**Six-axis painting robot arm with a suction tool**

**Who and why**
- Line builders order from our catalogue to fit out paint booths at car-part suppliers.
- The arm stands on the booth floor. It holds curved panels by suction in front of fixed spray guns. Later it may carry spray equipment itself.

**Performance**
- Payload at the tool flange: 25 kg
- Further equipment: 45 kg on the forearm near the elbow, 65 kg on the upper arm
- Panels: up to 5 kg, curved to a radius of 1.6 m
- Reach of the flange from the base axis: at least 2.8 m
- Base swing: at least 270° in total
- Wrist bend: at least 120° from straight
- Speeds: 137°/s on the three main axes; 465, 350 and 535°/s on the wrist axes
- Repeatability at the flange: ±0.5 mm
- Duty: two shifts a day

**Limits**
- Mass with tool: at most 1,100 kg, for the customers' lifting gear
- Base with its sockets: at most 750 × 900 mm
- No loose hoses at the wrist, where they would touch wet paint. Turning the tool must not wind up its hose.

**Environment and safety**
- Solvent vapour, paint mist and wiping with solvent
- ATEX category 2G; ISO 10218-1
- A run into the end of travel at full speed must not break a main axis. Parts that are spent in the crash may be renewed.

**Must connect to**
- Our present control cabinet: one 40-pole power plug (size 16 B), one 12-pole M23 signal plug, two 8 mm air hoses, 400 V servo drives
- M20 floor anchors

**Business**
- 300 robots a year
- Build cost: at most €45,000 without the cabinet

# The design

## What the shoulder has to hold

The worst static case is the upper arm level. With the forearm's own moment kept off axis 2, as shown below, the equipment alone asks 450 N × 1.2 m + 650 N × 0.91 m = 1,130 N m of axis 2. The arm's weight and the payload add an estimated 2,050 N m. That makes about 3,200 N m before anything accelerates.

Reach sets the lengths. The upper arm is 1,200 mm and the forearm 1,620 mm, with its centre line 186 mm above the elbow axis. With the elbow opened to its limit, the flange is 2,823 mm from axis 2. That axis lies 300 mm ahead of the base axis, so the reach is 3.12 m.

## Layouts weighed

| Question | Option | Result |
|---|---|---|
| Holding the arm up | Motor alone | 3,200 N m against 1,480 rated: too weak |
| | Counterweight at 0.5 m | 2,200 / (9.81 × 0.5) = 450 kg more: breaks the mass limit |
| | **Springs inside the arm** | Take up to 2,200 N m |
| Driving the elbow | Motor and reducer at the elbow | 58 kg × 9.81 × 1.2 m = 680 N m more on axis 2, and the forearm's own moment as well |
| | **Drive at the shoulder, chain to the elbow** | The forearm's moment goes to the turret |
| Bending the wrist | Fork joint | Hoses pass outside, over wet paint |
| | One joint slanted by 35° | Bends only 70° |
| | **Two such joints, geared together** | Bend 140°, with a hollow middle |
| Reading six motors | Wires to the cabinet | 6 × 8 = 48 cores for 12 poles |
| | **Measuring board in the robot** | Two wires carry all positions |

## One drive, used three times

Axes 1, 2 and 3 share one drive, which serves the cost aim: one motor, one gear set and one reducer, bought or made 900 times a year. The motor gives 12.7 N m. Gears of 24, 96 and 100 teeth and a 35:1 cycloidal reducer make 146:1. At 80% efficiency that is 12.7 × 146 × 0.8 = 1,480 N m. A speed of 137°/s needs 3,330 rpm, and axis 6 needs 3,570 of its motor. Both types are rated at 3,000, so their makers must confirm the higher speeds.

The reducers are hollow, so the cables pass through the joints. A fixed tube keeps them off the fast-turning parts.

On axis 2, two nested springs pull on a pin 90 mm above the axis. With the arm level they give 24.7 kN × 0.089 m = 2,200 N m. The drive keeps an estimated 1,200 N m at the worst angle.

Axis 3 must hold an estimated 1,070 N m of forearm and payload, and 450 N × 0.36 m of equipment: 1,230 of its rated 1,445 N m. Its peak is limited to 3,180 N m, which pulls the chain with 3,180 / 0.0814 = 39 kN. The duplex chain is specified for 51 kN without fatigue, as two shifts a day demand.

## A wrist with a hose through it

Three 0.75 kW motors sit just ahead of the elbow, where their weight has a short lever. Tubes carry their motion to nested hollow sleeves in the wrist. The innermost sleeve has a 38 mm bore for an 8 mm hose in its sheath and liner. A rotary union in the flange lets the tool turn without winding up the hose.

A 5 kg panel sits 0.55 m from the wrist's middle, and the 5 kg tool about 0.42 m. At the worst angle axis 5 must hold (5 × 0.55 + 5 × 0.42) × 9.81 × 2 sin 35° = 55 N m, of 94 rated. Three pads, tilted by 0°, 5.3° and 9.3°, follow the 1.6 m panel radius.

Each pad has 13 holes of 14 mm in its foam. At 0.6 bar the holes alone hold 3 × 2,001 mm² × 0.06 N/mm² = 360 N, and a 5 kg panel weighs 49 N. Holes of 4.4 mm would hold only 36 N, and the panel could fall. The foam between the holes keeps a thin panel from being sucked in.

## Keeping solvent vapour out

Foot, turret, arm and elbow housing form one room under slight air pressure. Air enters at the foot and leaves through a flow switch and a 3 mbar relief valve at the forearm's root. A pressure switch watches the turret. This allows ordinary servo motors, which again serves the cost aim. The two switches, the measuring board's cell and the valve box outside on the arm can be live without purge air, so explosion protection of their own must be specified for them. Covers sit on FKM gaskets, since FKM resists white spirit and xylene. Ketones and esters swell it, so each booth's solvents must be checked.

## Stops that fold

A steel cup folds at an estimated 46 kN over 37 mm and takes 1,700 J. Two cups at each end of axis 1 take 3,400 J, against about 3,000 J from the stretched robot. Their 92 kN at 0.25 m twists the foot with 23 kN m. Six anchors at 378 to 434 mm radius share that at 9.5 kN each, which is why the foot uses most of its allowed width. Axis 2 has a pair of cups at each end; forward they take 2,200 J, against 1,650. A motor still pushing at its 4,450 N m peak would add 4,450 × 0.148 rad = 660 J on axis 1 and 4,450 × 0.26 = 1,160 J on axis 2: too much for either. Stronger stops, or a power cut-off ahead of them, must be worked out. Axis 3 has polyurethane buffers.

## Materials and processes at 300 a year

Die casting would need a costly die for each large housing, so these are sand cast. Flat covers are cut by laser and need no dies.

| Pieces | Material | Process | What it asks of the shape |
|---|---|---|---|
| Foot, turret | Ductile iron | Sand casting, milling | Draft, 3 mm stock on machined faces |
| Arm, forearm, housings | Aluminium A356 | Sand casting, milling | Openings for cores; iron would weigh 2.6 times as much |
| Flat covers, tool rails | Aluminium 6061 | Laser, drilling | Flat outlines |
| Main gears | 42CrMo4 | Hobbing, hardening, grinding | Room for cutter and wheel |
| Wrist gears | 16MnCr5 | Turning, tooth cutting, case hardening | Shims set the bevel meshes |
| Hubs, sprocket, balancer ends | C45 | Turning, drilling; sprocket teeth milled and hardened | Round blanks |
| Spring liners | Phenolic laminate | Cut from tube | Plain tubes |
| Elbow liner | PA6 | Injection moulding | Draft along one direction |

Motors, reducers, bearings, chain, rod ends, seals, pads and valves are bought.

## Cables through turning joints

In axis 1 the harness has 850 mm of free, sleeved length. A swing of 150° twists it by 150 / 0.85 = 176° per metre. It is clamped on both sides of each joint it crosses. The tool hose crosses the elbow outside, in a corrugated conduit, and then runs inside the forearm.

## Building and servicing it

1. Screw seven pairs of parts together and ream their dowel holes through both.
2. Build turret, first reducer and foot.
3. Hang the arm in the turret and fit the left reducer.
4. Lower in the closed balancer, held at length by two jack screws.
5. Fit the chain hub, right reducer, drive housings and motors.
6. Build the wrist on the bench, slide it into the forearm, then add the wrist motors and elbow housing.
7. Join the forearm to the arm; fit chain, harness, tool and covers.

Hatches open the arm. Grease nipples serve the wrist, and gear-case plugs are reached from outside. Reamed pairs must also be replaced as pairs.

The forearm's own wall is 8 mm thick, too thin for M8 threads. Its equipment is therefore screwed to the thick band at the front of the elbow housing, which has two M8 threads, 10 mm deep and 36 mm apart, on each side. With the load's centre 0.36 m from the elbow, 70 mm ahead of the threads, its overhang asks 450 N × 70 / (2 × 36) = 440 N of each screw.

## Check against the brief

| Target | Verdict |
|---|---|
| 25 kg, with 45 and 65 kg equipment | Static drive torque sufficient with the payload's centre at the flange; four M8 threads near the elbow take the forearm's 45 kg; six in the upper arm's right side are for its 65 kg, their load still to be worked out; structure and full motion to be tested |
| 5 kg panel | Wrist torque sufficient; grip sufficient at rest, 180 N of friction against 49 N when upright; grip in fast moves to be tested |
| 1.6 m panel radius | Met: each pad stands square to the curve, and its 12 mm foam takes the bow of 61² / (2 × 1,600) = 1.2 mm |
| Reach 2.8 m | Met: 3.12 m |
| Base swing 270° | Met: 300° |
| Wrist bend 120° | Met: 140° |
| Speeds | Each axis alone to be tested; axes 2 and 3 together, or wrist axes together, at full speed not assured |
| Repeatability ±0.5 mm | To be tested |
| Two-shift duty | To be tested |
| Mass 1,100 kg | Met: 975 kg |
| Base 750 × 900 mm | Met: 660 × 786 mm |
| No loose hoses at the wrist, no winding up | Met at the wrist, and the pad tubes lie between the tool's rails; hose life in the bent wrist to be tested |
| Vapour, mist, solvent wiping, ATEX, ISO 10218-1 | To be tested and certified |
| Full-speed run-in | Axes 1 and 2 missed if the motor keeps pushing, otherwise to be tested; **axis 3 missed** |
| Cabinet and anchors | Fit met: 40-pole 16 B and 12-pole M23 sockets, two 8 mm air fittings, 400 V motors, six 22 mm holes for M20; all 12 signal poles are used, and whether the cabinet's pole order and drives match must be asked |
| €45,000 | Not costed; shared drives, sand castings, laser-cut covers and ordinary motors serve it |

Besides the stops of axes 1 and 2, the weak spots are these; the model still has the polyurethane elbow buffers, not their replacements:

- **Elbow stop:** The buffers take about 80 J, but a full-speed run-in brings 440 J, and the motor's push comes on top. Controller limits and the brake can fail, so stops that take this energy, at a force the castings bear, must replace the buffers before release. In the 30 and 14 mm that the two buffers stand high, steel cups would fold about 18 and 9 mm, at 24 and 49 kN for the 440 J alone. Room for a longer stroke, and ribs behind the elbow housing's 7 mm back wall, have still to be worked out.
- **Grip:** An upright panel hangs by friction alone. At an estimated coefficient of 0.5 that is 180 N against its 49 N, and fast moves and paint dust use up part of the margin. Moves may take (180 − 49) / 5 = 26 m/s² at most, and less with dust or where they also pull the panel off the pads; the control must hold a lower limit, found by test.
- **Added speeds:** Axis 4 carries the sleeves of axes 5 and 6. If axes 4 and 6 add up at full speed, one motor must turn at 6,700 rpm. The elbow's motor must do the same if axes 2 and 3 add up, since its chain drive stands in the turret. A speed limit set for each motor makes the control slow such moves to what the motors allow; do line builders need these speeds together?
- **Chain:** Its stretch adds to the elbow's error. At the flange it counts 1,631 / 81.4 = 20 times, so 0.025 mm makes 0.5 mm; stretch from load and wear must be worked out and corrected in the control.
- **Arm casting:** Its soundness depends on the risers, so the first one must be cut open.

design.py (build123d, millimetres) builds the pieces and their assembly, and ends with product, the parts list, where each made piece names the folder of its shop programs. Its other words: bodies: what moves as one, the first standing still; joins: how the copies of a body hold; joints: a tree, each at 0 in the pose drawn; loops: pins that close a linkage; couples: gears, screws, belts and cables; springs: their two ends; order: each copy with the way it comes from, and how far; show: about six seconds of the product at work; stands: false if it is held, hung or bolted down; mounted: what a wall, door or bench holds; yearly: how many are made in a year; spec: the ratings, loads, sizes and flows of such a product; drives: what moves each axis; tools: tool points with their payload; harnesses: wires and cables with their ends, holds and runs, cut to length; tolerances: datums, sizes and fits that matter, by piece. Part 1 of 5:

FILE: design.py
"""Six-axis painting robot with a slim forearm, a hollow oblique wrist and a three-pad tool."""

import math
from collections import defaultdict
from contextlib import contextmanager
from functools import cache, partial
from typing import NamedTuple

from build123d import *


# ---------------------------------------------------------------- Axes
# In each link x points forward, y to the robot's left and z up.
SHOULDER_X, SHOULDER_Z = 300, 660
ARM_LENGTH = 1200
FOREARM_RISE, FOREARM_LENGTH = 186, 1620
WRIST_HALF = 145  # from the middle of the wrist to the tool flange
OBLIQUE, OBLIQUE_AT = 35, 70  # slant of the two bending axes, and where they cross the centre line
POSE = {1: -15, 2: -12, 3: 71, 4: -68, 5: 70, 6: 85.6}
RANGE = {1: (-150, 150), 2: (-70, 90), 3: (-75, 75)}
OVERTRAVEL = 2  # degrees from each end of a range to its buffer

HERE = Location()
FLIP = Rot(180, 0, 0)
TURRET = Rot(0, 0, -90)
FOOT = TURRET * Rot(0, 0, -POSE[1])
ARM = TURRET * Pos(SHOULDER_X, 0, SHOULDER_Z) * Rot(0, POSE[2], 0)
FOREARM = ARM * Pos(0, 0, ARM_LENGTH) * Rot(0, POSE[3], 0)

# ---------------------------------------------------------------- Shop standards
STOCK = 3  # on the machined faces of castings
DRAFT = 1.2
SLOPE = math.tan(math.radians(DRAFT))
PRINT = 40  # length of core prints
LEAD_IN = 0.5
PLAY, WIDE_PLAY = 0.02, 0.07  # off the radius of a pilot, and of a large one
TIGHT = 0.015  # on the radius of a pressed shaft
SNUG = 0.006  # on the radius of a bearing seat: k5, N7
DRIVEN = 0.045  # on the radius of a thin bush or tube that only its fit holds
EASY = 0.03  # off the radius of a bearing ring that is clamped by its faces
CLOSE = 0.01  # the same, and on the pilot of a gear, where the distance of a mesh hangs on it
NIP = 0.15  # such a ring stands so much out of its seat, so that its clamp bears on it alone
PITCH = {3: 0.5, 4: 0.7, 5: 0.8, 6: 1, 8: 1.25, 10: 1.5, 12: 1.75, 14: 1.5, 16: 2, 24: 2, 36: 1.5}
CLEARANCE = {3: 3.4, 4: 4.5, 5: 5.5, 6: 6.6, 8: 9, 10: 11, 12: 13.5, 16: 17.5}
CAP_HEAD = {3: (5.5, 2.5), 4: (7, 3), 5: (8.5, 4), 6: (10, 5), 8: (13, 6), 10: (16, 8), 12: (18, 10), 16: (24, 14)}  # ISO 4762: head, key
COUNTERBORE = {3: 6, 4: 8, 5: 10, 6: 11, 8: 15, 10: 18, 12: 20, 16: 26}
SUNK_HEAD = 2.24  # ISO 10642, in diameters
POINT = math.tan(math.radians(31))  # of a 118 degree drill


def up(z):
    return Pos(0, 0, z)


def turn(angle):
    return Rot(0, 0, angle)


def polar(r, angle, x=0, y=0):
    return x + r * math.cos(math.radians(angle)), y + r * math.sin(math.radians(angle))


def ring(r, count, start=0):
    return [polar(r, start + 360 * k / count) for k in range(count)]


def corners(x, y):
    return [(x, y), (-x, y), (-x, -y), (x, -y)]


def right(y, x=0, z=0):
    """A face that looks to the right; its x and y are the link's x and z."""
    return Plane((x, y, z), (1, 0, 0), (0, -1, 0)).location


def left(y, x=0, z=0):
    """A face that looks to the left; its y points down."""
    return right(y, x, z) * FLIP


def front(x):
    """A face that looks forward; its x and y are the link's y and z."""
    return Plane.YZ.offset(x).location


def radial(r, angle, z):
    """A face on a cylinder, looking outward."""
    return turn(angle) * Pos(r, 0, z) * Rot(0, 90, 0)


def point(frame, x=0, y=0, z=0):
    return [round(v, 4) for v in (frame * Pos(x, y, z)).position]


def way(frame, x=0, y=0, z=0):
    return [round(v, 7) for v in ((frame * Pos(x, y, z)).position - frame.position).normalized()]


# ---------------------------------------------------------------- Screws and holes
# Cap screws are of class 12.9. Every thread goes in with locking compound, which also seals those that pass a wall.
class Screws(NamedTuple):
    """A set of screws. Each place lies on the joint face, with z toward the head; grip is what the screw clamps."""
    places: list
    d: int
    length: int
    grip: float
    kind: str = "Cap screw"


class Hole(NamedTuple):
    """It goes down z from its mouth. thread: tapped depth; seat: diameter and height of a counterbore above the mouth."""
    at: Location
    d: float
    depth: float
    thread: float = 0
    seat: tuple = ()
    sink: float = 0
    reamed: bool = False
    paired: bool = False


def on(face, spots):
    return [face * Pos(x, y) for x, y in spots]


def threads(places, d, depth):
    return [Hole(at, d, depth + 2 * PITCH[d], depth) for at in places]


def tapped(screws, frame=HERE, through=0):
    """The tapped holes for a set of screws: blind, or through a wall of that thickness."""
    depth = math.ceil((through or screws.length - screws.grip) + (2.5 if through else 1.6) * PITCH[screws.d])
    return threads([frame * at for at in screws.places], screws.d, depth)


def cleared(screws, frame=HERE, sunk=0, past=1):
    """The clearance holes for a set of screws, with a counterbore of that height."""
    seat = (COUNTERBORE[screws.d], sunk) if sunk else ()
    sink = SUNK_HEAD * screws.d if screws.kind == "Countersunk screw" else 0
    return [Hole(frame * at * up(screws.grip), CLEARANCE[screws.d], screws.grip + past, 0, seat, sink) for at in screws.places]


def reamed(places, d, depth):
    return [Hole(at, d, depth, reamed=True) for at in places]


def paired(places, d, depth):
    """Dowel holes that are drilled and reamed through those of the mating piece, with the two screwed together; they are marked and stay a pair."""
    return [Hole(at, d, depth, reamed=True, paired=True) for at in places]


def guides(places, d, land, high):
    """Dowel holes that lead the reamer through a thick piece into its mate: above the land that holds the dowel they are 1 wider"""
    return [Hole(at * up(land), d, land + 2, seat=(d + 1, high + 1 - land), reamed=True) for at in places]


def zero_mark(at):
    """One on each side of a joint. They stand in line at its zero, which names the motor's turn; the resolver gives the rest"""
    return [Hole(at, 3, 1)]


def spun(profile):
    return Solid.revolve(Face(Wire.make_polygon([(r, 0, z) for r, z in profile])), 360, Axis.Z)


def drill(holes):
    """Cuts the holes from the part that is being built."""
    cutters = []
    for hole in holes:
        r = hole.d / 2
        core = (hole.d - PITCH[hole.d]) / 2 if hole.thread else r
        if hole.seat:
            mouth = [(0, hole.seat[1]), (hole.seat[0] / 2, hole.seat[1]), (hole.seat[0] / 2, 0), (r, 0)]
        elif hole.sink:
            mouth = [(0, 0.2), (hole.sink / 2 + 0.2, 0.2), (r, r - hole.sink / 2)]
        else:
            mouth = [(0, 1), (r, 1)]
        step = [(r, -hole.thread), (core, -hole.thread)] if hole.thread else []
        cutters.append(hole.at * turn(20) * spun([*mouth, *step, (core, -hole.depth), (0, -hole.depth - core * POINT)]))
    add(cutters, mode=Mode.SUBTRACT)


def make_screw(kind, d, length):
    head, key = CAP_HEAD[d]
    tip = [(d / 2, 0.4 - length), (d / 2 - 0.4, -length), (0, -length)]
    with BuildPart() as screw:
        if kind == "Hexagon bolt":  # ISO 4017
            flats, high = {6: (10, 4), 8: (13, 5.3)}[d]
            turned([(0, high), (flats / 2, high), (flats, high - flats * 0.3), (flats, 0), (d / 2, 0), *tip])
            prism(hexagon(flats), -length, high, mode=Mode.INTERSECT)
        elif kind == "Countersunk screw":
            turned([(0, 0), (SUNK_HEAD * d / 2, 0), (d / 2, (1 - SUNK_HEAD) * d / 2), *tip])
            prism(hexagon(0.62 * d), -0.45 * d, 1, mode=Mode.SUBTRACT)
        else:
            turned([(0, d), (head / 2 - d / 10, d), (head / 2, 0.9 * d), (head / 2, 0), (d / 2, 0), *tip])
            prism(hexagon(key), 0.45 * d, d + 1, mode=Mode.SUBTRACT)
    return screw.part


PLUGS = {14: (12, 19, 3, 6), 36: (16, 42, 5, 19)}  # DIN 908: thread length, collar, its height, key


def plug_holes(places, d, wall, sunk=4):
    """Tapped through the wall, with a spot face for the collar."""
    return [hole._replace(seat=(PLUGS[d][1] + 1, sunk)) for hole in threads(places, d, wall + 2)]


def make_screw_plug(d):
    length, collar, high, key = PLUGS[d]
    with BuildPart() as plug:
        turned(broken([(0, -length), (d / 2, -length), (d / 2, 0), (collar / 2, 0), (collar / 2, high), (0, high)]))
        prism(hexagon(key), -4, high, mode=Mode.SUBTRACT)
    return plug.part


TAPER_PLUG, NIPPLE = (14, -10.5, -0.5), (6, -5.2, -0.2)  # thread, and its two ends below the surface


def make_taper_plug():
    """DIN 906, without its taper"""
    d, z0, z1 = TAPER_PLUG
    with BuildPart() as plug:
        turned(broken([(0, z0), (d / 2, z0), (d / 2, z1), (0, z1)]))
        prism(hexagon(7), z1 - 5, z1, mode=Mode.SUBTRACT)
    return plug.part


def make_grease_nipple():
    """A flush funnel nipple with a slot, for a pointed nozzle."""
    d, z0, z1 = NIPPLE
    with BuildPart() as nipple:
        turned([(1, z0), (d / 2 - 0.4, z0), (d / 2, z0 + 0.4), (d / 2, z1), (2.2, z1), (1, z1 - 1.2), (0, z1 - 0.9), (0, z1 - 3), (1, z1 - 3)])
        prism(oblong(-d, d, -0.4, 0.4), z1 - 0.8, z1, mode=Mode.SUBTRACT)
    return nipple.part


# The stops of axes 1 and 2 are pairs of soft steel cups. Each folds at 46 kN over 37, which takes 1700 J, and is renewed after a crash
CUP_R, CUP_BORE, CUP_LONG = 14.75, 12.5, 60
CUP_SCREW = Screws([HERE], 6, 16, 4)
CRUSH_CUP = [(0, 0), (CUP_R, 0), (CUP_R, CUP_LONG - 6), (CUP_R - 1, CUP_LONG), (CUP_BORE, CUP_LONG), (CUP_BORE, CUP_SCREW.grip), (0, CUP_SCREW.grip)]  # the thin rim starts the first fold


def make_crush_cup():
    return lathe_part(CRUSH_CUP, HOLES["Crush cup"])


# ---------------------------------------------------------------- Sketches
def disc(r, x=0, y=0):
    return Face(Wire.make_circle(r, Plane((x, y, 0))))


def round_outline(r, x=0, y=0):
    return lambda grow: disc(r + grow, x, y)


def hexagon(flats):
    return Face(Wire.make_polygon(ring(flats / math.sqrt(3), 6)))


def shape(points, r=0, grow=0):
    """A polygon, anticlockwise, with its corners rounded to r or to a corner's own third number; grow moves the outline outward."""
    edges, ends = [], []
    for before, corner, after in zip([points[-1], *points], points, [*points[1:], points[0]]):
        p = Vector(*corner[:2])
        a, b = (p - Vector(*before[:2])).normalized(), (Vector(*after[:2]) - p).normalized()
        bend = math.atan2(a.cross(b).Z, a.dot(b))
        out = Vector(a.Y + b.Y, -a.X - b.X).normalized()
        p += out * grow / math.cos(bend / 2)
        radius = corner[2] if len(corner) > 2 else r
        radius = radius and max(radius + math.copysign(1, bend) * grow, 1)
        back = radius * abs(math.tan(bend / 2))
        ends.append((p - a * back, p + b * back))
        if radius:
            edges.append(Edge.make_three_point_arc(ends[-1][0], p - out * math.copysign(radius, bend) * (1 / math.cos(bend / 2) - 1), ends[-1][1]))
    edges += [Edge.make_line(p[1], q[0]) for p, q in zip(ends, [*ends[1:], ends[0]]) if (p[1] - q[0]).length > 1e-6]
    face = Face(Wire(edges))
    return face if face.normal_at().Z > 0 else -face


def oblong(x0, x1, y0, y1, r=0, grow=0):
    return shape([(x0, y0), (x1, y0), (x1, y1), (x0, y1)], r, grow)


def belt(circles, grow=0):
    """The outline that a belt takes round circles (x, y, r), given anticlockwise."""
    def leaves(a, b):
        return math.degrees(math.atan2(b[1] - a[1], b[0] - a[0]) - math.acos((a[2] - b[2]) / math.dist(a[:2], b[:2])))
    edges = []
    for a, b, c in zip([circles[-1], *circles], circles, [*circles[1:], circles[0]]):
        start = leaves(a, b)
        sweep = (leaves(b, c) - start) % 360
        arc = [polar(b[2] + grow, start + sweep * k / 2, *b[:2]) for k in range(3)]
        edges += [Edge.make_three_point_arc(*arc), Edge.make_line(arc[2], polar(c[2] + grow, start + sweep, *c[:2]))]
    return Face(Wire(edges))


def broken(profile, size=LEAD_IN):
    """A turned profile with every square outside corner chamfered."""
    area = sum(a[0] * b[1] - b[0] * a[1] for a, b in zip(profile, [*profile[1:], profile[0]]))
    out = []
    for before, corner, after in zip([profile[-1], *profile], profile, [*profile[1:], profile[0]]):
        a, b = Vector(*corner) - Vector(*before), Vector(*after) - Vector(*corner)
        if corner[0] and a.cross(b).Z * area > 0 and abs(a.dot(b)) < 1e-6 and min(a.length, b.length) > 2.5 * size:
            out += [tuple(Vector(*corner) + v.normalized() * size)[:2] for v in (-a, b)]
        else:
            out.append(corner)
    return out


# ---------------------------------------------------------------- Features
def turned(profile, at=HERE, mode=Mode.ADD):
    """Revolves a profile of (radius, z)."""
    revolve(at * Face(Wire.make_polygon([(r, 0, z) for r, z in profile])), Axis(at), mode=mode)


def prism(sketch, z0, z1, at=HERE, mode=Mode.ADD):
    extrude(at * up(z0) * sketch, z1 - z0, dir=Axis(at).direction, mode=mode)


def bore(r, z0, z1, at=HERE):
    prism(disc(r), z0, z1, at, Mode.SUBTRACT)


def lofted(sections, at=HERE, mode=Mode.ADD, ruled=True):
    """Lofts through (z, sketch)."""
    loft([at * up(z) * sketch for z, sketch in sections], ruled=ruled, mode=mode)


def drafted(outline, z0, z1, parting, at=HERE, mode=Mode.ADD, edges=(0, 0), hollow=False):
    """A cast prism that narrows away from the parting (a hollow widens). outline(grow) is its sketch; edges rounds its two ends."""
    slope = SLOPE if hollow else -SLOPE
    levels = [z0, *([parting] if z0 < parting < z1 else []), z1]
    solid = Solid.make_loft([(up(z) * outline(slope * abs(z - parting))).outer_wire() for z in levels], ruled=True)
    for end, radius in zip((0, -1), edges):
        if radius:
            solid = solid.fillet(radius, solid.faces().sort_by(Axis.Z)[end].edges())
    add(at * solid, mode=mode)


def sideways(outline, y0, y1, parting=0, at=HERE, mode=Mode.ADD, edges=(0, 0), hollow=False):
    """The same along y, for an outline drawn in x and z."""
    drafted(outline, -y1, -y0, -parting, at * right(0), mode, edges[::-1], hollow)


def faced(at, sketch=None, high=20):
    """Mills away what stands above a face."""
    prism(sketch or disc(2000), 0, high, at, Mode.SUBTRACT)


# ---------------------------------------------------------------- Gears and bearings
PRESSURE_ANGLE = 20
BACKLASH, WRIST_BACKLASH = 0.08, 0.045  # off the thickness of each tooth: ahead of a reducer, and in the wrist
BEVEL_PLAY = 0.003  # modules off each flank, as lapped and shimmed


def spur(module, teeth, backlash=BACKLASH, addendum=1):
    """An involute gear's outline, with a tooth on +x."""
    pitch, alpha = module * teeth / 2, math.radians(PRESSURE_ANGLE)
    base, root, tip = pitch * math.cos(alpha), pitch - 1.25 * module, pitch + addendum * module

    def half(r):
        roll = math.acos(min(base / r, 1))
        return math.degrees((math.pi * module / 2 - backlash) / (2 * pitch) + math.tan(alpha) - alpha - math.tan(roll) + roll)
    radii = (max(root, base), pitch, tip)
    edges = []
    for k in range(teeth):
        middle = 360 * k / teeth
        for side in (-1, 1):
            edges.append(Edge.make_three_point_arc(*[polar(r, middle + side * half(r)) for r in radii]))
            if base > root:
                edges.append(Edge.make_line(*[polar(r, middle + side * half(r)) for r in (root, base)]))
        edges.append(Edge.make_three_point_arc(*[polar(tip, middle + side * half(tip)) for side in (-1, 0, 1)]))
        edges.append(Edge.make_three_point_arc(*[polar(root, middle + a) for a in (half(root), 180 / teeth, 360 / teeth - half(root))]))
    return Face(Wire(edges))


def meshed(tooth, teeth, toward, other):
    """Where a tooth of the other gear stands, if that gear lies in the direction toward."""
    return toward + 180 + (180 + (toward - tooth) * teeth) / other


class Bevel(NamedTuple):
    """Straight bevel teeth between two radii, on a pitch cone with its apex on z. looks: 1 if they face +z, -1 if -z."""
    teeth: int
    cone: float
    inner: float
    outer: float
    apex: float
    looks: int = 1
    gap_at: float = 0  # the first gap, in pitches from +x

    def spot(self, length, across, high):
        """A point of the gap on +x: length along the pitch cone, across and high in modules."""
        s, c = math.sin(math.radians(self.cone)), math.cos(math.radians(self.cone))
        module = 2 * length * s / self.teeth
        return Vector(length * s + high * module * c, across * module, self.apex + self.looks * (high * module * s - length * c))

    def flank(self, high):
        """Half the gap's width at that height, in modules."""
        alpha = math.radians(PRESSURE_ANGLE)
        bow = math.cos(math.radians(self.cone)) / (self.teeth * math.sin(alpha) * math.cos(alpha) ** 3)
        return math.pi / 4 + BEVEL_PLAY + high * math.tan(alpha) + bow * high * high

    def tip(self, r):
        """The blank's corner at that radius."""
        p = self.spot(1, 0, 1)
        return r, self.apex + (p.Z - self.apex) * r / p.X

    def crest(self):
        return [self.tip(self.inner), self.tip(self.outer)]

    def span(self):
        return (self.inner - 0.5) / self.spot(1, 0, 1.2).X, (self.outer + 0.5) / self.spot(1, 0, -1.25).X


def bevel_teeth(gear):
    """Cuts the gaps from the part that is being built."""
    sections = []
    for length in gear.span():
        sides = [[gear.spot(length, side * gear.flank(h), h) for h in (-1.25, 0, 1.2)] for side in (-1, 1)]
        flanks = [Edge.make_line(p[0], p[2]) if gear.cone == 90 else Edge.make_three_point_arc(*p) for p in sides]
        sections.append(Wire([flanks[0], Edge.make_line(sides[0][2], sides[1][2]), flanks[1], Edge.make_line(sides[1][0], sides[0][0])]))
    gap = Solid.make_loft(sections, ruled=True)
    add([turn(360 * (k + gear.gap_at) / gear.teeth) * gap for k in range(gear.teeth)], mode=Mode.SUBTRACT)


def lathe_part(profile, holes=(), bevels=()):
    """A turned piece with its bevel teeth and holes."""
    with BuildPart() as piece:
        turned(profile)
        for gear in bevels:
            bevel_teeth(gear)
        if holes:
            drill(holes)
    return piece.part


def spur_part(profile, module, teeth, z0, z1, holes=(), backlash=BACKLASH):
    """A turned piece whose largest diameter carries spur teeth."""
    root = module * (teeth / 2 - 1.25)
    with BuildPart() as piece:
        prism(spur(module, teeth, backlash), z0, z1)
        bore(root - 1, z0, z1)
        turned([(min(r, root - 0.5), z) for r, z in profile])
        if holes:
            drill(holes)
    return piece.part


def make_bearing_ring(size, outer, holes=()):
    """One ring of a rolling bearing (bore, outside, width), without its rolling bodies and seals"""
    inside, outside, width = size
    middle = (inside + outside) / 4
    r0, r1 = (middle + 0.1, outside / 2) if outer else (inside / 2, middle - 0.1)
    return lathe_part(broken([(r0, 0), (r1, 0), (r1, width), (r0, width)], 0.3), holes)


def make_ring(inside, outside, high):
    return lathe_part([(inside / 2, 0), (outside / 2, 0), (outside / 2, high), (inside / 2, high)])


def make_lip_seal(size):
    """DIN 3760 (shaft, seat, width), open toward -z."""
    lip, case, width = size[0] / 2 - 0.4, size[1] / 2 + 0.2, size[2]
    section = [(case, -3, 0), (case, -1, 0), (case, 0, 2), (case, 0, 20), (lip, 4, 20), (lip, 2, 9), (lip, 0, 6), (lip, 2, 4), (lip, 5, 4), (lip, 7, 17), (case, -3, 17)]
    return lathe_part([(r + a * width / 20, b * width / 20) for r, a, b in section])


HOLES = {"Crush cup": cleared(CUP_SCREW)}  # by piece


# ---------------------------------------------------------------- The drive of axes 1, 2 and 3
MODULE, PINION_TEETH, IDLER_TEETH, WHEEL_TEETH, REDUCER_RATIO = 2, 24, 96, 100, 35
IDLER_DISTANCE, PINION_DISTANCE = MODULE * (WHEEL_TEETH + IDLER_TEETH) / 2, MODULE * (IDLER_TEETH + PINION_TEETH) / 2
GEAR_FROM, GEAR_TO = 110, 130
WALL_FROM, WALL_TO = 136, 150  # the wall that carries the motor
CASE_PILOT, CASE_R, CASE_FROM, CASE_TO = 140, 172.5, 48, 72
NOSE_R, NOSE_PILOT, REDUCER_BORE, INPUT_R, INPUT_END = 100, 55, 35, 56, 112
MOTOR_PILOT, MOTOR_SHAFT, KEY_WIDTH, KEY_TOP = 55, 12, 8, 15.3  # 130 servo flange; DIN 6885 key
MOTOR_SOCKETS = {"power": (-22, 88, 135), "resolver": (22, 88, 135)}
IDLER_BEARING, IDLER_BEARINGS = (25, 47, 12), (108, 122)  # 6005
IDLER_SPACER = (25.1, 35, 2)  # DIN 988, between the inner rings
TUBE_SEAL = (65, 80, 8)  # it turns with the input wheel, and its lip runs on the cable tube
AXLE_SEAT, AXLE_FACE_R, MOTOR_FACE_R, CABLE_TUBE_R = 16, 31.5, 90, 33

MOTOR_SLOPE, TAIL_MOTOR_X, AXIS_1_Z, HUB_Y = 14.7, -275, 130, 120
DRIVE = {1: up(AXIS_1_Z), 2: left(HUB_Y, SHOULDER_X, SHOULDER_Z), 3: right(-HUB_Y, SHOULDER_X, SHOULDER_Z)}
IDLER_ANGLE = {1: 180 + math.degrees(math.acos((TAIL_MOTOR_X ** 2 + IDLER_DISTANCE ** 2 - PINION_DISTANCE ** 2) / (-2 * TAIL_MOTOR_X * IDLER_DISTANCE))),
               2: 180 - MOTOR_SLOPE, 3: 180 + MOTOR_SLOPE}
IDLER_SPOT = {n: polar(IDLER_DISTANCE, angle) for n, angle in IDLER_ANGLE.items()}
MOTOR_SPOT = {1: (TAIL_MOTOR_X, 0), **{n: polar(IDLER_DISTANCE + PINION_DISTANCE, IDLER_ANGLE[n]) for n in (2, 3)}}

CASE_SCREWS = Screws(on(up(CASE_FROM), ring(154, 12, 15)), 12, 45, CASE_TO - CASE_FROM)
TURRET_SCREWS = CASE_SCREWS._replace(places=on(up(CASE_TO) * FLIP, ring(154, 12, 15)))
CARRIER_BOLTS = Screws(on(HERE, ring(86, 8)), 12, 100, 85)
FOOT_SCREWS = Screws(on(FLIP, ring(86, 8, 22.5)), 16, 55, 30)
WHEEL_SCREWS = Screws(on(up(INPUT_END), ring(48, 6)), 6, 20, 11)
AXLE_SCREWS = Screws(on(up(WALL_TO), ring(23, 3, 60)), 6, 16, 6)
AXLE_END, RETAINER_R, RETAINER_FACE = IDLER_BEARINGS[0] + 0.3, 16, up(IDLER_BEARINGS[0]) * FLIP
RETAINER_SCREW = Screws([RETAINER_FACE], 5, 20, 4, "Countersunk screw")
MOTOR_SCREWS = Screws(on(up(WALL_TO), ring(72.5, 4, 45)), 8, 25, 12)


def tip_radius(teeth):
    return MODULE * (teeth / 2 + 1)


MOTOR_PINION = broken([(MOTOR_SHAFT, GEAR_FROM - 1), (tip_radius(PINION_TEETH), GEAR_FROM - 1), (tip_radius(PINION_TEETH), GEAR_TO + 1), (MOTOR_SHAFT, GEAR_TO + 1)], 0.3)
IDLER_SEAT = IDLER_BEARING[1] / 2 - SNUG
IDLER = broken([(IDLER_SEAT, 108), (36, 108), (36, GEAR_FROM), (tip_radius(IDLER_TEETH), GEAR_FROM), (tip_radius(IDLER_TEETH), GEAR_TO), (36, GEAR_TO), (36, 134),
                (IDLER_SEAT, 134), (IDLER_SEAT, 122), (21, 122), (21, 120), (IDLER_SEAT, 120)], 0.3)
INPUT_WHEEL = broken([(INPUT_R, GEAR_FROM), (tip_radius(WHEEL_TEETH), GEAR_FROM), (tip_radius(WHEEL_TEETH), GEAR_TO), (TUBE_SEAL[1] / 2, GEAR_TO),
                      (TUBE_SEAL[1] / 2, GEAR_TO - TUBE_SEAL[2]), (REDUCER_BORE, GEAR_TO - TUBE_SEAL[2]), (REDUCER_BORE, INPUT_END), (INPUT_R, INPUT_END)], 0.3)
IDLER_AXLE = broken([(0, AXLE_END), (12.5 + SNUG, AXLE_END), (12.5 + SNUG, 134), (AXLE_SEAT - PLAY, 134), (AXLE_SEAT - PLAY, WALL_TO), (30, WALL_TO), (30, WALL_TO + 6), (0, WALL_TO + 6)])
CABLE_TUBE = broken([(29, 10), (CABLE_TUBE_R - 1, 10), (CABLE_TUBE_R - 1, 114), (TUBE_SEAL[0] / 2 - 0.2, 116), (TUBE_SEAL[0] / 2, 116.4), (TUBE_SEAL[0] / 2, 132), (37, 132), (37, WALL_FROM + 1), (CABLE_TUBE_R + DRIVEN, WALL_FROM + 1),
                     (CABLE_TUBE_R + DRIVEN, WALL_TO + 4), (29, WALL_TO + 4)], 1)

HOLES["Reducer case"] = cleared(CASE_SCREWS)
HOLES["Reducer carrier"] = cleared(CARRIER_BOLTS, sunk=16) + tapped(FOOT_SCREWS)
HOLES["Reducer input"] = tapped(WHEEL_SCREWS)
HOLES["Input wheel"] = cleared(WHEEL_SCREWS, sunk=8)
HOLES["Idler axle"] = cleared(AXLE_SCREWS) + tapped(RETAINER_SCREW)
HOLES["Idler retainer"] = cleared(RETAINER_SCREW)


def make_reducer_case():
    return lathe_part(broken([(121, 24), (CASE_PILOT - WIDE_PLAY, 24), (CASE_PILOT - WIDE_PLAY, CASE_FROM), (CASE_R, CASE_FROM), (CASE_R, CASE_TO), (CASE_PILOT - WIDE_PLAY, CASE_TO),
                              (CASE_PILOT - WIDE_PLAY, 84), (121, 84)], 1), HOLES["Reducer case"])


def make_reducer_carrier():
    return lathe_part(broken([(REDUCER_BORE, -4), (NOSE_PILOT - PLAY, -4), (NOSE_PILOT - PLAY, 0), (NOSE_R, 0), (NOSE_R, 25), (120.9, 25), (120.9, 100),
                              (INPUT_R + 0.1, 100), (INPUT_R + 0.1, 75.1), (65.1, 75.1), (65.1, 60), (REDUCER_BORE, 60)]), HOLES["Reducer carrier"])


def make_reducer_input():
    return lathe_part(broken([(REDUCER_BORE, 60.1), (65, 60.1), (65, 75), (INPUT_R - PLAY, 75), (INPUT_R - PLAY, INPUT_END), (REDUCER_BORE, INPUT_END)]),
                      HOLES["Reducer input"])


def make_main_motor():
    face = up(WALL_TO)
    with BuildPart() as motor:
        prism(oblong(-63, 63, -63, 63, 8), 12, 178, face)
        for at in MOTOR_SCREWS.places:
            bore(17, 12, 180, at)
        prism(oblong(-65, 65, -65, 65, 10), 0, 12, face)
        turned(broken([(0, -6), (MOTOR_PILOT - PLAY, -6), (MOTOR_PILOT - PLAY, 1), (48, 1), (48, 220), (0, 220)], 1), face)
        prism(oblong(-40, 40, 55, 104, 6), 150, 176, face)
        for (x, y, z), r in zip(MOTOR_SOCKETS.values(), (11.5, 6)):
            prism(disc(r, x, y), z, 151, face)
        turned([(0, -7), (MOTOR_SHAFT + 0.1, -7), (MOTOR_SHAFT + 0.1, 19.9), (35.1, 19.9), (35.1, 150.1), (0, 150.1)], face, Mode.SUBTRACT)
        drill(cleared(MOTOR_SCREWS))
    return motor.part


def make_main_rotor():
    with BuildPart() as rotor:
        turned(broken([(0, -41), (MOTOR_SHAFT + TIGHT, -41), (MOTOR_SHAFT + TIGHT, 20), (35, 20), (35, 150), (0, 150)]), up(WALL_TO))
        prism(oblong(8, KEY_TOP - 0.3, PLAY - KEY_WIDTH / 2, KEY_WIDTH / 2 - PLAY), GEAR_FROM, GEAR_TO + 6)
    return rotor.part


def make_motor_pinion():
    with BuildPart() as pinion:
        add(spur_part(MOTOR_PINION, MODULE, PINION_TEETH, GEAR_FROM - 1, GEAR_TO + 1))
        prism(oblong(0, KEY_TOP, -KEY_WIDTH / 2, KEY_WIDTH / 2), GEAR_FROM - 2, GEAR_TO + 2, mode=Mode.SUBTRACT)
    return pinion.part


def make_idler():
    return spur_part(IDLER, MODULE, IDLER_TEETH, GEAR_FROM, GEAR_TO)


def make_input_wheel():
    return spur_part(INPUT_WHEEL, MODULE, WHEEL_TEETH, GEAR_FROM, GEAR_TO, HOLES["Input wheel"])


def make_idler_axle():
    return lathe_part(IDLER_AXLE, HOLES["Idler axle"])


def make_idler_retainer():
    return plate_part(disc(RETAINER_R), RETAINER_SCREW.grip, HOLES["Idler retainer"], RETAINER_FACE)


def make_cable_tube():
    return lathe_part(CABLE_TUBE)


# ---------------------------------------------------------------- Cable clamps
class Clamp(NamedTuple):
    """A rubber-lined ring on an M8 stud. at: the stud's seat, with x along the cable, or toward it if the clamp is angled."""
    size: str
    body: str
    at: Location


CLAMP_SIZE = {"Short": (21, 30), "Large": (21, 55), "Tall": (20, 80), "Medium": (20, 60), "Small": (19, 75),  # bore, height of its middle
              "Narrow": (16, 73), "Low": (16, 45), "Slim": (13, 70), "Hose": (8, 70)}
CLAMP_STUD, CLAMP_ASIDE, ANGLED_CLAMPS = 10, 50, ("Short",)  # the angled one holds the harness on axis 1, and along it
CLAMPS = {"foot": Clamp("Short", "foot", Pos(CLAMP_ASIDE, 0, AXIS_1_Z - FOOT_SCREWS.grip) * turn(180) * FLIP),
          "turret": Clamp("Large", "turret", Pos(120, 0, 474) * FLIP),
          "turret left": Clamp("Slim", "turret", Pos(90, 100, 474) * FLIP),
          "turret right": Clamp("Slim", "turret", Pos(90, -100, 474) * FLIP),
          "left leg": Clamp("Tall", "turret", left(HUB_Y + WALL_TO, 275, 445) * turn(90)),
          "right leg": Clamp("Small", "turret", right(-HUB_Y - WALL_TO, 280, 335))}
ROOF_CLAMPS = ("turret", "turret left", "turret right")


def clamp_holes(*names, wall=14):
    return threads([CLAMPS[name].at for name in names], 8, wall + 3)


def clamp_eye(size):
    """The middle of the ring, with z along the cable."""
    return up(CLAMP_SIZE[size][1]) * (Pos(CLAMP_ASIDE, 0) if size in ANGLED_CLAMPS else front(0))


def make_cable_clamp(size):
    d, high = CLAMP_SIZE[size]
    with BuildPart() as clamp:
        prism(disc(4), -CLAMP_STUD, 0)
        if size in ANGLED_CLAMPS:
            prism(hexagon(17), 0, high + 9)
            prism(oblong(0, CLAMP_ASIDE - d / 2 - 2, -2, 2), high - 7, high + 7)
        else:
            prism(hexagon(11), 0, high - d / 2 - 1)
        turned(broken([(d / 2, -9), (d / 2 + 5, -9), (d / 2 + 5, 9), (d / 2, 9)], 1.5), clamp_eye(size))
    return clamp.part


# ---------------------------------------------------------------- Foot
FOOT_HEIGHT, FOOT_PLATE, FOOT_R, FOOT_WALL, WELL_R, FOOT_SEAT_R = 190, 35, 310, 16, 182, 140
FOOT_SIDE = [(335, 165, 15), (420, 170, 10), (420, 215, 10), (300, 330, 20), (-250, 330, 20), (-300, 280, 20)]
FOOT_OUTLINE = [(358, 0, 400), *FOOT_SIDE, *[(x, -y, r) for x, y, r in FOOT_SIDE[::-1]]]
FLOOR_HOLES = [(x, side * y) for x, y in ((385, 200), (280, 290), (-252, 282)) for side in (1, -1)]  # for M20 anchors
CONNECTOR_FACE = Pos(-330, 0, 70) * turn(180) * front(0)
CONNECTOR_OUTLINE, CONNECTOR_WINDOW = (-92, 92, -57, 57, 8), (-72, 72, -40, 40, 12)
CONNECTOR_PLATE = 6
CONNECTOR_SCREWS = Screws(on(CONNECTOR_FACE, corners(82, 47)), 6, 16, CONNECTOR_PLATE)
SOCKET_SPOT = {"power": (0, 20), "signal": (-42, -21), "air": (42, -24), "purge": (4, -24)}
SOCKET_AT = {name: CONNECTOR_FACE * Pos(x, y, CONNECTOR_PLATE) for name, (x, y) in SOCKET_SPOT.items()}
POWER_SCREWS = Screws(on(SOCKET_AT["power"], corners(51.5, 16)), 4, 12, 6)  # size 16 B heavy-duty housing
SIGNAL_SCREWS = Screws(on(SOCKET_AT["signal"], corners(13, 13)), 3, 12, 6)
BOTTOM_R, BOTTOM_FACE = 308, up(6) * FLIP  # the cover that keeps the purge air in
BOTTOM_SCREWS = Screws(on(BOTTOM_FACE, ring(301.5, 24, 7.5)), 4, 12, 4, "Countersunk screw")
EARTH_STUDS, EARTH_COLLAR = {"foot": Pos(-60, -105, AXIS_1_Z - FOOT_SCREWS.grip) * turn(180) * FLIP}, 6  # one in each link
PLATE_EARTH, OUTER_EARTH = CONNECTOR_FACE * Pos(62, 20) * turn(-90) * FLIP, Pos(-270, -225, FOOT_PLATE - 1)  # the outer one takes the booth's bonding wire
# Two crush cups at each end of axis 1 take 3400 J; stretched, with all its loads and at full speed, the robot brings 3000
STOP_R, STOP_Z, STOP_WIDE, STOP_HIGH, LUG_HALF = 250, 193, 66, 30, 24
STOP_FACES = [turn(side * (RANGE[1][1] + OVERTRAVEL)) * face(side * (LUG_HALF + CUP_LONG), STOP_R, STOP_Z) for side, face in ((1, right), (-1, left))]
CUP_PAIR = ring(16, 2)
FOOT_CUPS = [at for face in STOP_FACES for at in on(face, CUP_PAIR)]

HOLES["Foot"] = (cleared(FOOT_SCREWS, DRIVE[1]) + [Hole(Pos(x, y, FOOT_PLATE - 2), 22, FOOT_PLATE + 2, seat=(42, 4)) for x, y in FLOOR_HOLES]
                 + tapped(CONNECTOR_SCREWS) + tapped(BOTTOM_SCREWS) + tapped(CUP_SCREW._replace(places=FOOT_CUPS))
                 + clamp_holes("foot") + threads([EARTH_STUDS["foot"]], 6, 12) + [Hole(OUTER_EARTH, 6, 14, 12, (26, 4))])
HOLES["Bottom cover"] = cleared(BOTTOM_SCREWS)
HOLES["Connector plate"] = (cleared(CONNECTOR_SCREWS) + tapped(POWER_SCREWS, through=CONNECTOR_PLATE) + tapped(SIGNAL_SCREWS, through=CONNECTOR_PLATE)
                            + threads([SOCKET_AT["air"], SOCKET_AT["purge"]], 14, CONNECTOR_PLATE + 4) + threads([PLATE_EARTH], 6, CONNECTOR_PLATE + 3))


@cache
def foot_outside():
    with BuildPart() as foot:
        turned([(0, -STOCK), (FOOT_R + 2, -STOCK), (FOOT_R - 4, 166), (WELL_R + 16, 178), (WELL_R + 13, FOOT_HEIGHT), (WELL_R, FOOT_HEIGHT),
                (WELL_R - 3, AXIS_1_Z - 4), (NOSE_R + 6, AXIS_1_Z - 4), (NOSE_R + 3, AXIS_1_Z + STOCK), (0, AXIS_1_Z + STOCK)])
        fillet(foot.edges().filter_by(GeomType.CIRCLE).filter_by_position(Axis.Z, 165, 167), 14)
        drafted(partial(shape, FOOT_OUTLINE, 0), -STOCK, FOOT_PLATE, -STOCK, edges=(0, 4))
        drafted(partial(oblong, -335.5, -280, -97, 97, 8), -STOCK, 134, -STOCK, edges=(0, 5))
        block = [point(STOP_FACES[k], x * STOP_WIDE / 2, 0, 2)[:2] for k, x in ((0, -1), (0, 1), (1, 1), (1, -1))]
        drafted(partial(shape, block, 2), 160, STOP_Z + STOP_HIGH / 2, 160)
        drafted(partial(oblong, FOOT_R - 10, FOOT_R + 22, -13, 13, 10), FOOT_PLATE - 5, 150, FOOT_PLATE - 5, edges=(0, 6))
        for angle, reach in ((20, 356), (38, 405), (132, 350)):
            for side in (1, -1):
                lofted([(FOOT_PLATE - 5, oblong(295, reach, -10, 10, 6)), (140, oblong(295, FOOT_R + 6, -7.5, 7.5, 6))], turn(side * angle))
    return foot.part


@cache
def foot_room():
    floor = AXIS_1_Z - FOOT_SCREWS.grip - STOCK
    with BuildPart() as room:
        turned([(0, -PRINT), (FOOT_R - FOOT_WALL, -PRINT), (FOOT_R - FOOT_WALL + 2, -STOCK), (FOOT_R - FOOT_WALL - 4, 150), (WELL_R + FOOT_WALL, 160),
                (WELL_R + FOOT_WALL - 3, floor + 8), (140, floor + 8), (135, floor), (0, floor)])
        fillet(room.edges().filter_by(GeomType.CIRCLE).filter_by_position(Axis.Z, 149, 161), 10)
        for angle in range(30, 360, 60):
            prism(shape([(142, floor), (FOOT_R, 20), (FOOT_R, 170), (142, 170)]), -7, 7, turn(angle) * right(0), Mode.SUBTRACT)  # ribs
    return room.part


def make_foot():
    with BuildPart() as foot:
        add(foot_outside())
        add(foot_room(), mode=Mode.SUBTRACT)
        faced(FLIP)
        faced(BOTTOM_FACE, disc(BOTTOM_R + 0.5))
        faced(DRIVE[1], disc(NOSE_R + 10))
        faced(DRIVE[1] * FLIP * up(FOOT_SCREWS.grip), disc(FOOT_SEAT_R), 5)
        bore(REDUCER_BORE, -40, 0, DRIVE[1])
        bore(NOSE_PILOT, -5, 0, DRIVE[1])
        for side, at in zip((1, -1), STOP_FACES):
            faced(at * Pos(0, side), oblong(-STOP_WIDE / 2 - 5, STOP_WIDE / 2 + 5, -STOP_HIGH / 2 - 1, STOP_HIGH / 2 + 1), 5)
        faced(CONNECTOR_FACE)
        prism(oblong(*CONNECTOR_WINDOW), -52, 0, CONNECTOR_FACE, Mode.SUBTRACT)
        drill(HOLES["Foot"])
    return foot.part


def plate_part(sketch, thickness, holes=(), at=HERE):
    """A flat piece, cut from plate."""
    with BuildPart() as plate:
        prism(sketch, 0, thickness, at)
        if holes:
            drill(holes)
    return plate.part


def make_bottom_cover():
    return plate_part(disc(BOTTOM_R), BOTTOM_SCREWS.grip, HOLES["Bottom cover"], BOTTOM_FACE)


def connector_plate_outline():
    with BuildSketch() as outline:
        add(oblong(*CONNECTOR_OUTLINE))
        with Locations(SOCKET_SPOT["power"]):
            RectangleRounded(86, 36, 3, mode=Mode.SUBTRACT)
        with Locations(SOCKET_SPOT["signal"]):
            Circle(11, mode=Mode.SUBTRACT)
    return outline.face()


def make_connector_plate():
    return plate_part(connector_plate_outline(), CONNECTOR_PLATE, HOLES["Connector plate"], CONNECTOR_FACE)


def make_power_socket():
    with BuildPart() as socket:
        prism(oblong(-57, 57, -22, 22, 4), 0, 6, SOCKET_AT["power"])
        prism(oblong(-46, 46, -21, 21, 4), 6, 29, SOCKET_AT["power"])
        prism(oblong(-42, 42, -17, 17, 3), -14, 0, SOCKET_AT["power"])
        prism(oblong(-42, 42, -17, 17, 3), 18, 29, SOCKET_AT["power"], Mode.SUBTRACT)
        drill(cleared(POWER_SCREWS))
    return socket.part


def make_signal_socket():
    with BuildPart() as socket:
        prism(oblong(-17, 17, -17, 17, 4), 0, 6, SOCKET_AT["signal"])
        turned([(0, -12), (10.5, -12), (10.5, 0), (11.5, 0), (11.5, 26), (9.5, 26), (9.5, 14), (0, 14)], SOCKET_AT["signal"])
        drill(cleared(SIGNAL_SCREWS))
    return socket.part


FITTING_HIGH, FITTING_THREAD, BULKHEAD_THREAD = 20, 8, 22
SWIVEL_PORT = up(15) * Rot(0, 60, 0) * up(18)


def make_air_fitting(hose_d=8, thread=FITTING_THREAD):
    """A push-in fitting with an M14 x 1.5 thread; a bulkhead union has a second collet in its long thread. The collets are left out"""
    with BuildPart() as fitting:
        prism(hexagon(17), 0, 9)
        turned([(0, -thread), (7, -thread), (7, 0), (hose_d / 2 + 4, 1), (hose_d / 2 + 4, FITTING_HIGH), (0, FITTING_HIGH)])
        bore(hose_d / 2 - 1, -thread, FITTING_HIGH)
    return fitting.part


def make_swivel_fitting():
    with BuildPart() as fitting:
        prism(hexagon(17), 0, 7)
        turned([(0, -FITTING_THREAD), (7, -FITTING_THREAD), (7, 0), (8, 0), (8, 21), (6, 23), (0, 23)])
        prism(disc(7), -18, 0, SWIVEL_PORT)
        bore(3, -FITTING_THREAD, 17)
        bore(2.5, -18, 0, SWIVEL_PORT)
    return fitting.part

# ---------------------------------------------------------------- Turret
CHEEK_IN, CHEEK_OUT, NOSE_IN, CHEEK_FLOOR = 158, 228, 122, 172
NOSE_FACE, NOSE_PAD = NOSE_IN - HUB_Y, 134
CHEEK = [(SHOULDER_X, SHOULDER_Z, 193), (40, 610, 185), (0, 450, 70), (215, 335, 72)]
GEAR_ROOM = [(SHOULDER_X, SHOULDER_Z, 175), (45, 640, 122), (-6, 580, 70)]
WINDOWS = [(228, 335, 30), (0, 452, 28)]  # cable ways from the turret to the leg and to the hood
CHEEK_BOLTS = [polar(188, a, *CHEEK[0][:2]) for a in (-20, 8, 36)] + [polar(180, a, *CHEEK[1][:2]) for a in (100, 140, 185)]
CROWN_BOLTS = [polar(188, a, *CHEEK[0][:2]) for a in (74, 102)]  # the arm hides their inner ends, so they go in from outside
LEG_BOLTS = [(262, 385), (225, 284), *CROWN_BOLTS]
EYE_X, EYE_Y, EYE_Z = 160, 195, 850
TURRET_BODY = [(-310, 212), (200, 212), (350, 315), (350, 488), (-160, 488), (-200, 300), (-310, 296)]
TURRET_HALF, TURRET_WALL = 200, 14
TAIL_BACK, TAIL_BOTTOM, TAIL_TOP, TAIL_HALF = -392, 213, 530, 134
DECK = AXIS_1_Z + WALL_TO
TAIL_FACE = Pos(TAIL_BACK, 0, 400) * turn(180) * front(0)
TAIL_SCREWS = Screws(on(TAIL_FACE, [*corners(108, 60), *corners(50, 104)]), 6, 16, 6)
CAP_FACE = Pos(-257, 0, TAIL_TOP)
CAP_SCREWS = Screws(on(CAP_FACE, corners(112, 116)), 6, 20, 10)
PRESSURE_SWITCH, PRESSURE_PLUG = TAIL_FACE * Pos(62, 60) * FLIP, (18, 0, 46)
EARTH_STUDS["turret"] = Pos(-350, -88, DECK + STOCK)
IDLER_PLUG = Pos(*IDLER_SPOT[1], 215) * FLIP  # it closes the way for the mandrel that backs the idler
# Each gear case is filled to the upper of its two plugs, and drains by the lower one, from its lowest place to the outside
TAIL_PLUGS = [Hole(TAIL_FACE * Pos(x, y), 14, depth, 15) for x, y, depth in ((0, -146, 58), (-28, -168, 70))]
CHEEK_PLUGS = [Hole(right(side * 208, SHOULDER_X, SHOULDER_Z) * radial(192, angle, 0) * Pos(0, aside), 14, depth, 13)
               for side in (1, -1) for angle, aside, depth in ((-6, 0, 20), (-35.8, -130, 86))]
# Backward, a rib of the arm's root meets two crush cups on pedestals of the turret's roof: 2000 J in 6.5 degrees
REAR_STOP_X, REAR_STOP_Z, REAR_STOP_Y, PEDESTAL_HALF = -126, 200, 101, 18
REAR_STOP = Pos(SHOULDER_X, 0, SHOULDER_Z) * Rot(0, RANGE[2][0] - OVERTRAVEL, 0) * Pos(REAR_STOP_X - CUP_LONG, 0, REAR_STOP_Z)
REAR_CUPS = on(REAR_STOP * front(0), ring(REAR_STOP_Y, 2))
NOSE_RELIEF = 3  # the right nose stands back for the root bearing's clamp ring
FRONT_PLUGS = Screws([front(350 + SLOPE * y) * Pos(y, 445) for y in (-45, -95, -140)], 8, 16, 0, "Countersunk screw")  # they blank the holes of the transport lock
LOCK_SOCKET = front(349) * Pos(-80, 372)  # the transport lock's pin stands in it


def side_face(side, y):
    """The face at that distance from the middle, looking outward; side is 1 on the left and -1 on the right."""
    return left(y) if side > 0 else right(-y)


def side_spots(side, y, spots):
    return on(side_face(side, y), [(x, -side * z) for x, z, *_ in spots])


CHEEK_SCREWS = {side: Screws([at * FLIP for at in side_spots(side, CHEEK_OUT, CHEEK_BOLTS)], 8, 80, 62) for side in (1, -1)}
LEG_SCREWS = {side: Screws(side_spots(side, CHEEK_OUT, LEG_BOLTS), 8, 45, 30) for side in (1, -1)}
CHEEK_DOWELS = {side: side_spots(side, CHEEK_OUT, [(330, 425), (-100, 560)]) for side in (1, -1)}  # they keep the gears at their distance
EYES = [Pos(EYE_X, side * EYE_Y, EYE_Z) for side in (1, -1)]


def motor_wall_holes(n):
    through = WALL_TO - WALL_FROM
    return tapped(MOTOR_SCREWS, DRIVE[n] * Pos(*MOTOR_SPOT[n]), through) + tapped(AXLE_SCREWS, DRIVE[n] * Pos(*IDLER_SPOT[n]), through)


def motor_wall_bores(n):
    """Spot faces and seats of motor, idler axle and cable tube: (spot, radius, from, to) in the drive's frame."""
    return [(MOTOR_SPOT[n], MOTOR_FACE_R, WALL_TO, WALL_TO + STOCK + 1), (MOTOR_SPOT[n], MOTOR_PILOT, WALL_FROM - 1, WALL_TO),
            (IDLER_SPOT[n], AXLE_FACE_R, WALL_TO, WALL_TO + STOCK + 1), (IDLER_SPOT[n], AXLE_SEAT, WALL_FROM - 1, WALL_TO),
            ((0, 0), 39, WALL_FROM - 1, WALL_FROM + 1), ((0, 0), CABLE_TUBE_R, WALL_FROM, WALL_TO + STOCK + 1)]


HOLES["Turret"] = (tapped(TURRET_SCREWS, DRIVE[1], 26) + tapped(CASE_SCREWS, DRIVE[2]) + tapped(CASE_SCREWS, DRIVE[3]) + motor_wall_holes(1)
                   + [Hole(at * FLIP, CLEARANCE[8], 63) for screws in CHEEK_SCREWS.values() for at in screws.places] + tapped(LEG_SCREWS[1]) + tapped(LEG_SCREWS[-1])
                   + [Hole(at, 16, 34, 30, (38, 8)) for at in EYES] + tapped(TAIL_SCREWS) + tapped(CAP_SCREWS) + threads([EARTH_STUDS["turret"]], 6, 12)
                   + reamed(CHEEK_DOWELS[1] + CHEEK_DOWELS[-1], 10, 21) + TAIL_PLUGS + CHEEK_PLUGS + plug_holes([IDLER_PLUG], 36, 12, 14)
                   + [Hole(at, 8, 22, 19, sink=8 * SUNK_HEAD) for at in FRONT_PLUGS.places] + [Hole(LOCK_SOCKET, 24, 4)] + tapped(CUP_SCREW._replace(places=REAR_CUPS))
                   + threads([CLAMPS[name].at * FLIP * up(TURRET_WALL) for name in ROOF_CLAMPS], 8, TURRET_WALL + 4))


@cache
def cheek():
    """The right cheek of the turret, as cast."""
    with BuildPart() as casting:
        sideways(partial(belt, CHEEK), -CHEEK_OUT - STOCK, -CHEEK_IN, -CHEEK_IN, edges=(0, 8))
        for x, z in CHEEK_BOLTS + CROWN_BOLTS:
            sideways(round_outline(15, x, z), -CHEEK_OUT - STOCK, -CHEEK_IN - 1, -CHEEK_IN)
        sideways(partial(shape, [(EYE_X - 45, 790), (EYE_X + 45, 820), (EYE_X + 22, EYE_Z + 4), (EYE_X - 22, EYE_Z + 4)], 5), -EYE_Y - 22, -CHEEK_IN - 10, -CHEEK_IN)
        turned([(0, NOSE_FACE), (162, NOSE_FACE), (166, 6), (170, 30), (178, CHEEK_IN - HUB_Y + 1), (0, CHEEK_IN - HUB_Y + 1)], DRIVE[3])
        for x, z in CHEEK_BOLTS:
            seat = CHEEK_SCREWS[1].grip - CHEEK_OUT
            sideways(round_outline(9, x, z), seat, 5 - CHEEK_IN, seat, mode=Mode.SUBTRACT, hollow=True)
        sideways(partial(belt, GEAR_ROOM), -CHEEK_OUT - 10, -CHEEK_FLOOR, -CHEEK_FLOOR, mode=Mode.SUBTRACT, hollow=True)
        turned([(0, 0), (NOSE_R - 1, 0), (NOSE_R, 21), (CASE_PILOT - 4, 21), (CASE_PILOT - STOCK, 60), (0, 60)], DRIVE[3], Mode.SUBTRACT)
    return casting.part


@cache
def turret_outside():
    with BuildPart() as turret:
        sideways(partial(shape, TURRET_BODY, 24), -TURRET_HALF, TURRET_HALF, edges=(12, 12))
        for side in (1, -1):
            bore(176, CHEEK_FLOOR - HUB_Y, 120, DRIVE[2 if side > 0 else 3])
        sideways(partial(oblong, TAIL_BACK - 6, -120, TAIL_BOTTOM, TAIL_TOP + 6, 10), -TAIL_HALF, TAIL_HALF, edges=(5, 5))
        turned([(0, CASE_TO - 6), (CASE_PILOT - 10, CASE_TO - 6), (176, CASE_TO - STOCK), (180, 90), (0, 90)], DRIVE[1])
        sideways(partial(oblong, STOP_R - STOP_WIDE / 2, STOP_R + STOP_WIDE / 2, STOP_Z - STOP_HIGH / 2, 280, 2), -LUG_HALF, LUG_HALF)  # the stop lug of axis 1
        add([cheek(), cheek().mirror(Plane.XZ)])
        bore(168, 0, NOSE_FACE + NOSE_RELIEF, DRIVE[3])
        pedestal = [*[point(REAR_STOP, z=side * PEDESTAL_HALF)[::2] for side in (-1, 1)], (12, 484), (56, 484)]
        for y in (CHEEK_IN + 4, PEDESTAL_HALF - REAR_STOP_Y):
            prism(shape(pedestal, 2), 0, CHEEK_IN + 4 + PEDESTAL_HALF - REAR_STOP_Y, right(y))
        turned([(NOSE_R - 2, NOSE_FACE - STOCK), (NOSE_PAD - 1, NOSE_FACE - STOCK), (NOSE_PAD, NOSE_FACE + 1), (NOSE_R - 1, NOSE_FACE + 1)], DRIVE[2])  # stock on the anchor ring's seat
    return turret.part


@cache
def turret_room():
    inside = [(-170, DECK + STOCK), (275, DECK + STOCK), (334, 323), (334, 474), (-148, 474)]
    with BuildPart() as room:
        prism(shape(inside, 12), TURRET_WALL - TURRET_HALF, TURRET_HALF - TURRET_WALL, right(0))
        fillet(room.edges().filter_by(lambda e: abs(e.center().Y) > 1), 8)
        prism(oblong(TAIL_BACK + 16, -135, -118, 118, 25), DECK + STOCK, TAIL_TOP - 18)
        lofted([(TAIL_TOP - 30, oblong(-112, 112, -112, 112, 30)), (TAIL_TOP + 1, oblong(-112, 112, -112, 112, 30))], Pos(CAP_FACE.position.X, 0))
        sideways(partial(oblong, TAIL_BACK - PRINT, TAIL_BACK + 30, 308, 492, 12), -92, 92, edges=(8, 8))
    return room.part


@cache
def turret_gear_room():
    with BuildPart() as room:
        prism(belt([(0, 0, 112), (*MOTOR_SPOT[1], 62), (*IDLER_SPOT[1], 104)]), 96, WALL_FROM, DRIVE[1])
        turned([(0, CASE_TO - PRINT - 25), (CASE_PILOT - STOCK, CASE_TO - PRINT), (CASE_PILOT - STOCK, WALL_FROM), (0, WALL_FROM)], DRIVE[1])
    return room.part


CHEEK_BORES = [(174, CASE_FROM), (CASE_PILOT, 22), (NOSE_R + 3, -2)]  # radius and floor, in the drive's frame


def make_turret():
    with BuildPart() as turret:
        add(turret_outside())
        add([turret_room(), turret_gear_room()], mode=Mode.SUBTRACT)
        faced(DRIVE[1] * up(CASE_TO) * FLIP, disc(185), 8)
        bore(CASE_PILOT, CASE_TO, 97, DRIVE[1])
        for spot, r, z0, z1 in motor_wall_bores(1):
            bore(r, z0, z1, DRIVE[1] * Pos(*spot))
        faced(up(DECK), belt([(*MOTOR_SPOT[1], AXLE_FACE_R), (*IDLER_SPOT[1], AXLE_FACE_R)]), STOCK + 1)
        faced(TAIL_FACE)
        faced(DRIVE[2] * up(NOSE_FACE) * FLIP, disc(NOSE_PAD + 1), STOCK + 1)
        faced(CAP_FACE, oblong(-150, 150, -TAIL_HALF - 5, TAIL_HALF + 5))
        for side, n in ((1, 2), (-1, 3)):
            faced(side_face(side, CHEEK_OUT))
            for r, z in CHEEK_BORES:
                bore(r, z, 60, DRIVE[n])
            for at, (*_, r) in zip(side_spots(side, CHEEK_OUT, WINDOWS), WINDOWS):
                bore(r, -52, 0, at)
        drill(HOLES["Turret"])
    return turret.part


def make_earth_stud():
    with BuildPart() as stud:
        prism(disc(3), -10, EARTH_COLLAR + 12)
        prism(hexagon(13), 0, EARTH_COLLAR)
    return stud.part


def make_eye_bolt():
    """DIN 580 M16."""
    with BuildPart() as eye:
        turned([(0, -27), (8, -27), (8, 0), (17.5, 0), (17.5, 6), (9, 12), (0, 12)])
        with Locations(right(0, 0, 32)):
            Torus(24.5, 7)
    return eye.part


TAIL_COVER, CAP_OUTLINE = (-120, 120, -116, 116, 30), (-128, 128, -130, 130, 16)
HOLES["Tail cover"] = cleared(TAIL_SCREWS) + threads([PRESSURE_SWITCH], 14, 10)
HOLES["Tail cap"] = cleared(CAP_SCREWS, CAP_FACE.inverse(), sunk=30)


def make_tail_cover():
    return plate_part(oblong(*TAIL_COVER), TAIL_SCREWS.grip, HOLES["Tail cover"], TAIL_FACE)


def make_pressure_switch():
    """A differential switch: its plus port is open to the purged room, and its minus port breathes booth air through a filter in the stud."""
    with BuildPart() as switch:
        prism(hexagon(22), 0, 8)
        turned(broken([(0, -FITTING_THREAD), (7, -FITTING_THREAD), (7, 0), (10.5, 0), (10.5, 8), (26, 8), (26, 34), (0, 34)]))
        prism(disc(6, *PRESSURE_PLUG[:2]), 34, PRESSURE_PLUG[2])
        prism(disc(4, -18), 34, 42)
        bore(2, 24, 42, Pos(-18, 0))
        bore(2, -FITTING_THREAD, 18)
    return switch.part


def tail_cap_dome(wall):
    with BuildPart() as dome:
        lofted([(4, oblong(-118, 122, -120, 120, 55, -wall)), (76 - wall, oblong(-97, 42, -85, 85, 40, -wall))])
        fillet(dome.faces().sort_by(Axis.Z)[-1].edges(), 14 - wall)
    return dome.part


@cache
def tail_cap_outside():
    with BuildPart() as cap:
        drafted(partial(oblong, *CAP_OUTLINE), -STOCK, 12, -STOCK, edges=(0, 3))
        add(tail_cap_dome(0))
    return cap.part


@cache
def tail_cap_room():
    with BuildPart() as room:
        add(tail_cap_dome(6))
        drafted(partial(oblong, -111, 115, -113, 113, 48), -PRINT, 5, -STOCK)
    return room.part


def cast_cover(outside, room, holes):
    """A cast cover, faced at z = 0 and drilled."""
    with BuildPart() as cover:
        add(outside)
        add(room, mode=Mode.SUBTRACT)
        faced(FLIP)
        drill(holes)
    return cover.part


def make_tail_cap():
    return cast_cover(tail_cap_outside(), tail_cap_room(), HOLES["Tail cap"])


# ---------------------------------------------------------------- Drive housings, their covers and the motor hoods
HOUSING_PARTING, HOUSING_OUT, HOOD_SEAT = 256, 376, 305
LEG_R, LEG_HALF, LEG_STEP, LEG_END, BOX_HALF = 128, 122, -262, -420, 136  # from the shoulder axis
HOUSING_POCKET = [(42, 372), (180, 298), (185, 390), (290, 425), (340, 470), (42, 490)]
HOOD_Z = 580
HOOD_ROWS = [(0, -110, 162, 176, 70), (148, -98, 150, 152, 66), (206, -74, 62, 140, 56)]  # height, back, front, half height, corner
HOOD_SCREWS = Screws(on(HERE, [(x, side * 167) for x in (-25, 77) for side in (1, -1)]), 6, 25, 14)
COVER_SCREWS = Screws(on(HERE, [(0, 118), *[(side * x, z) for side in (1, -1) for x, z in ((112, -125), (126, -285))]]), 6, 20, 10)
BOARD_AT, BOARD_SIZE, BOARD_POSTS = right(-284, 340, 358) * turn(90), (180, 100), corners(85, 45)
BOARD_SCREWS = Screws(on(BOARD_AT, BOARD_POSTS), 3, 8, 2)
CELL_AT, CELL_RIVETS = (35, 30), (10.4, 27.4)  # the cell holder's first pin, and its two rivets from there
HOOD_VENTS = {side: [Pos(148, side * 290, z) * Rot(0, -90, 0) for z in (626, 648, 670)] for side in (1, -1)}  # the purge air leaves a hood by them
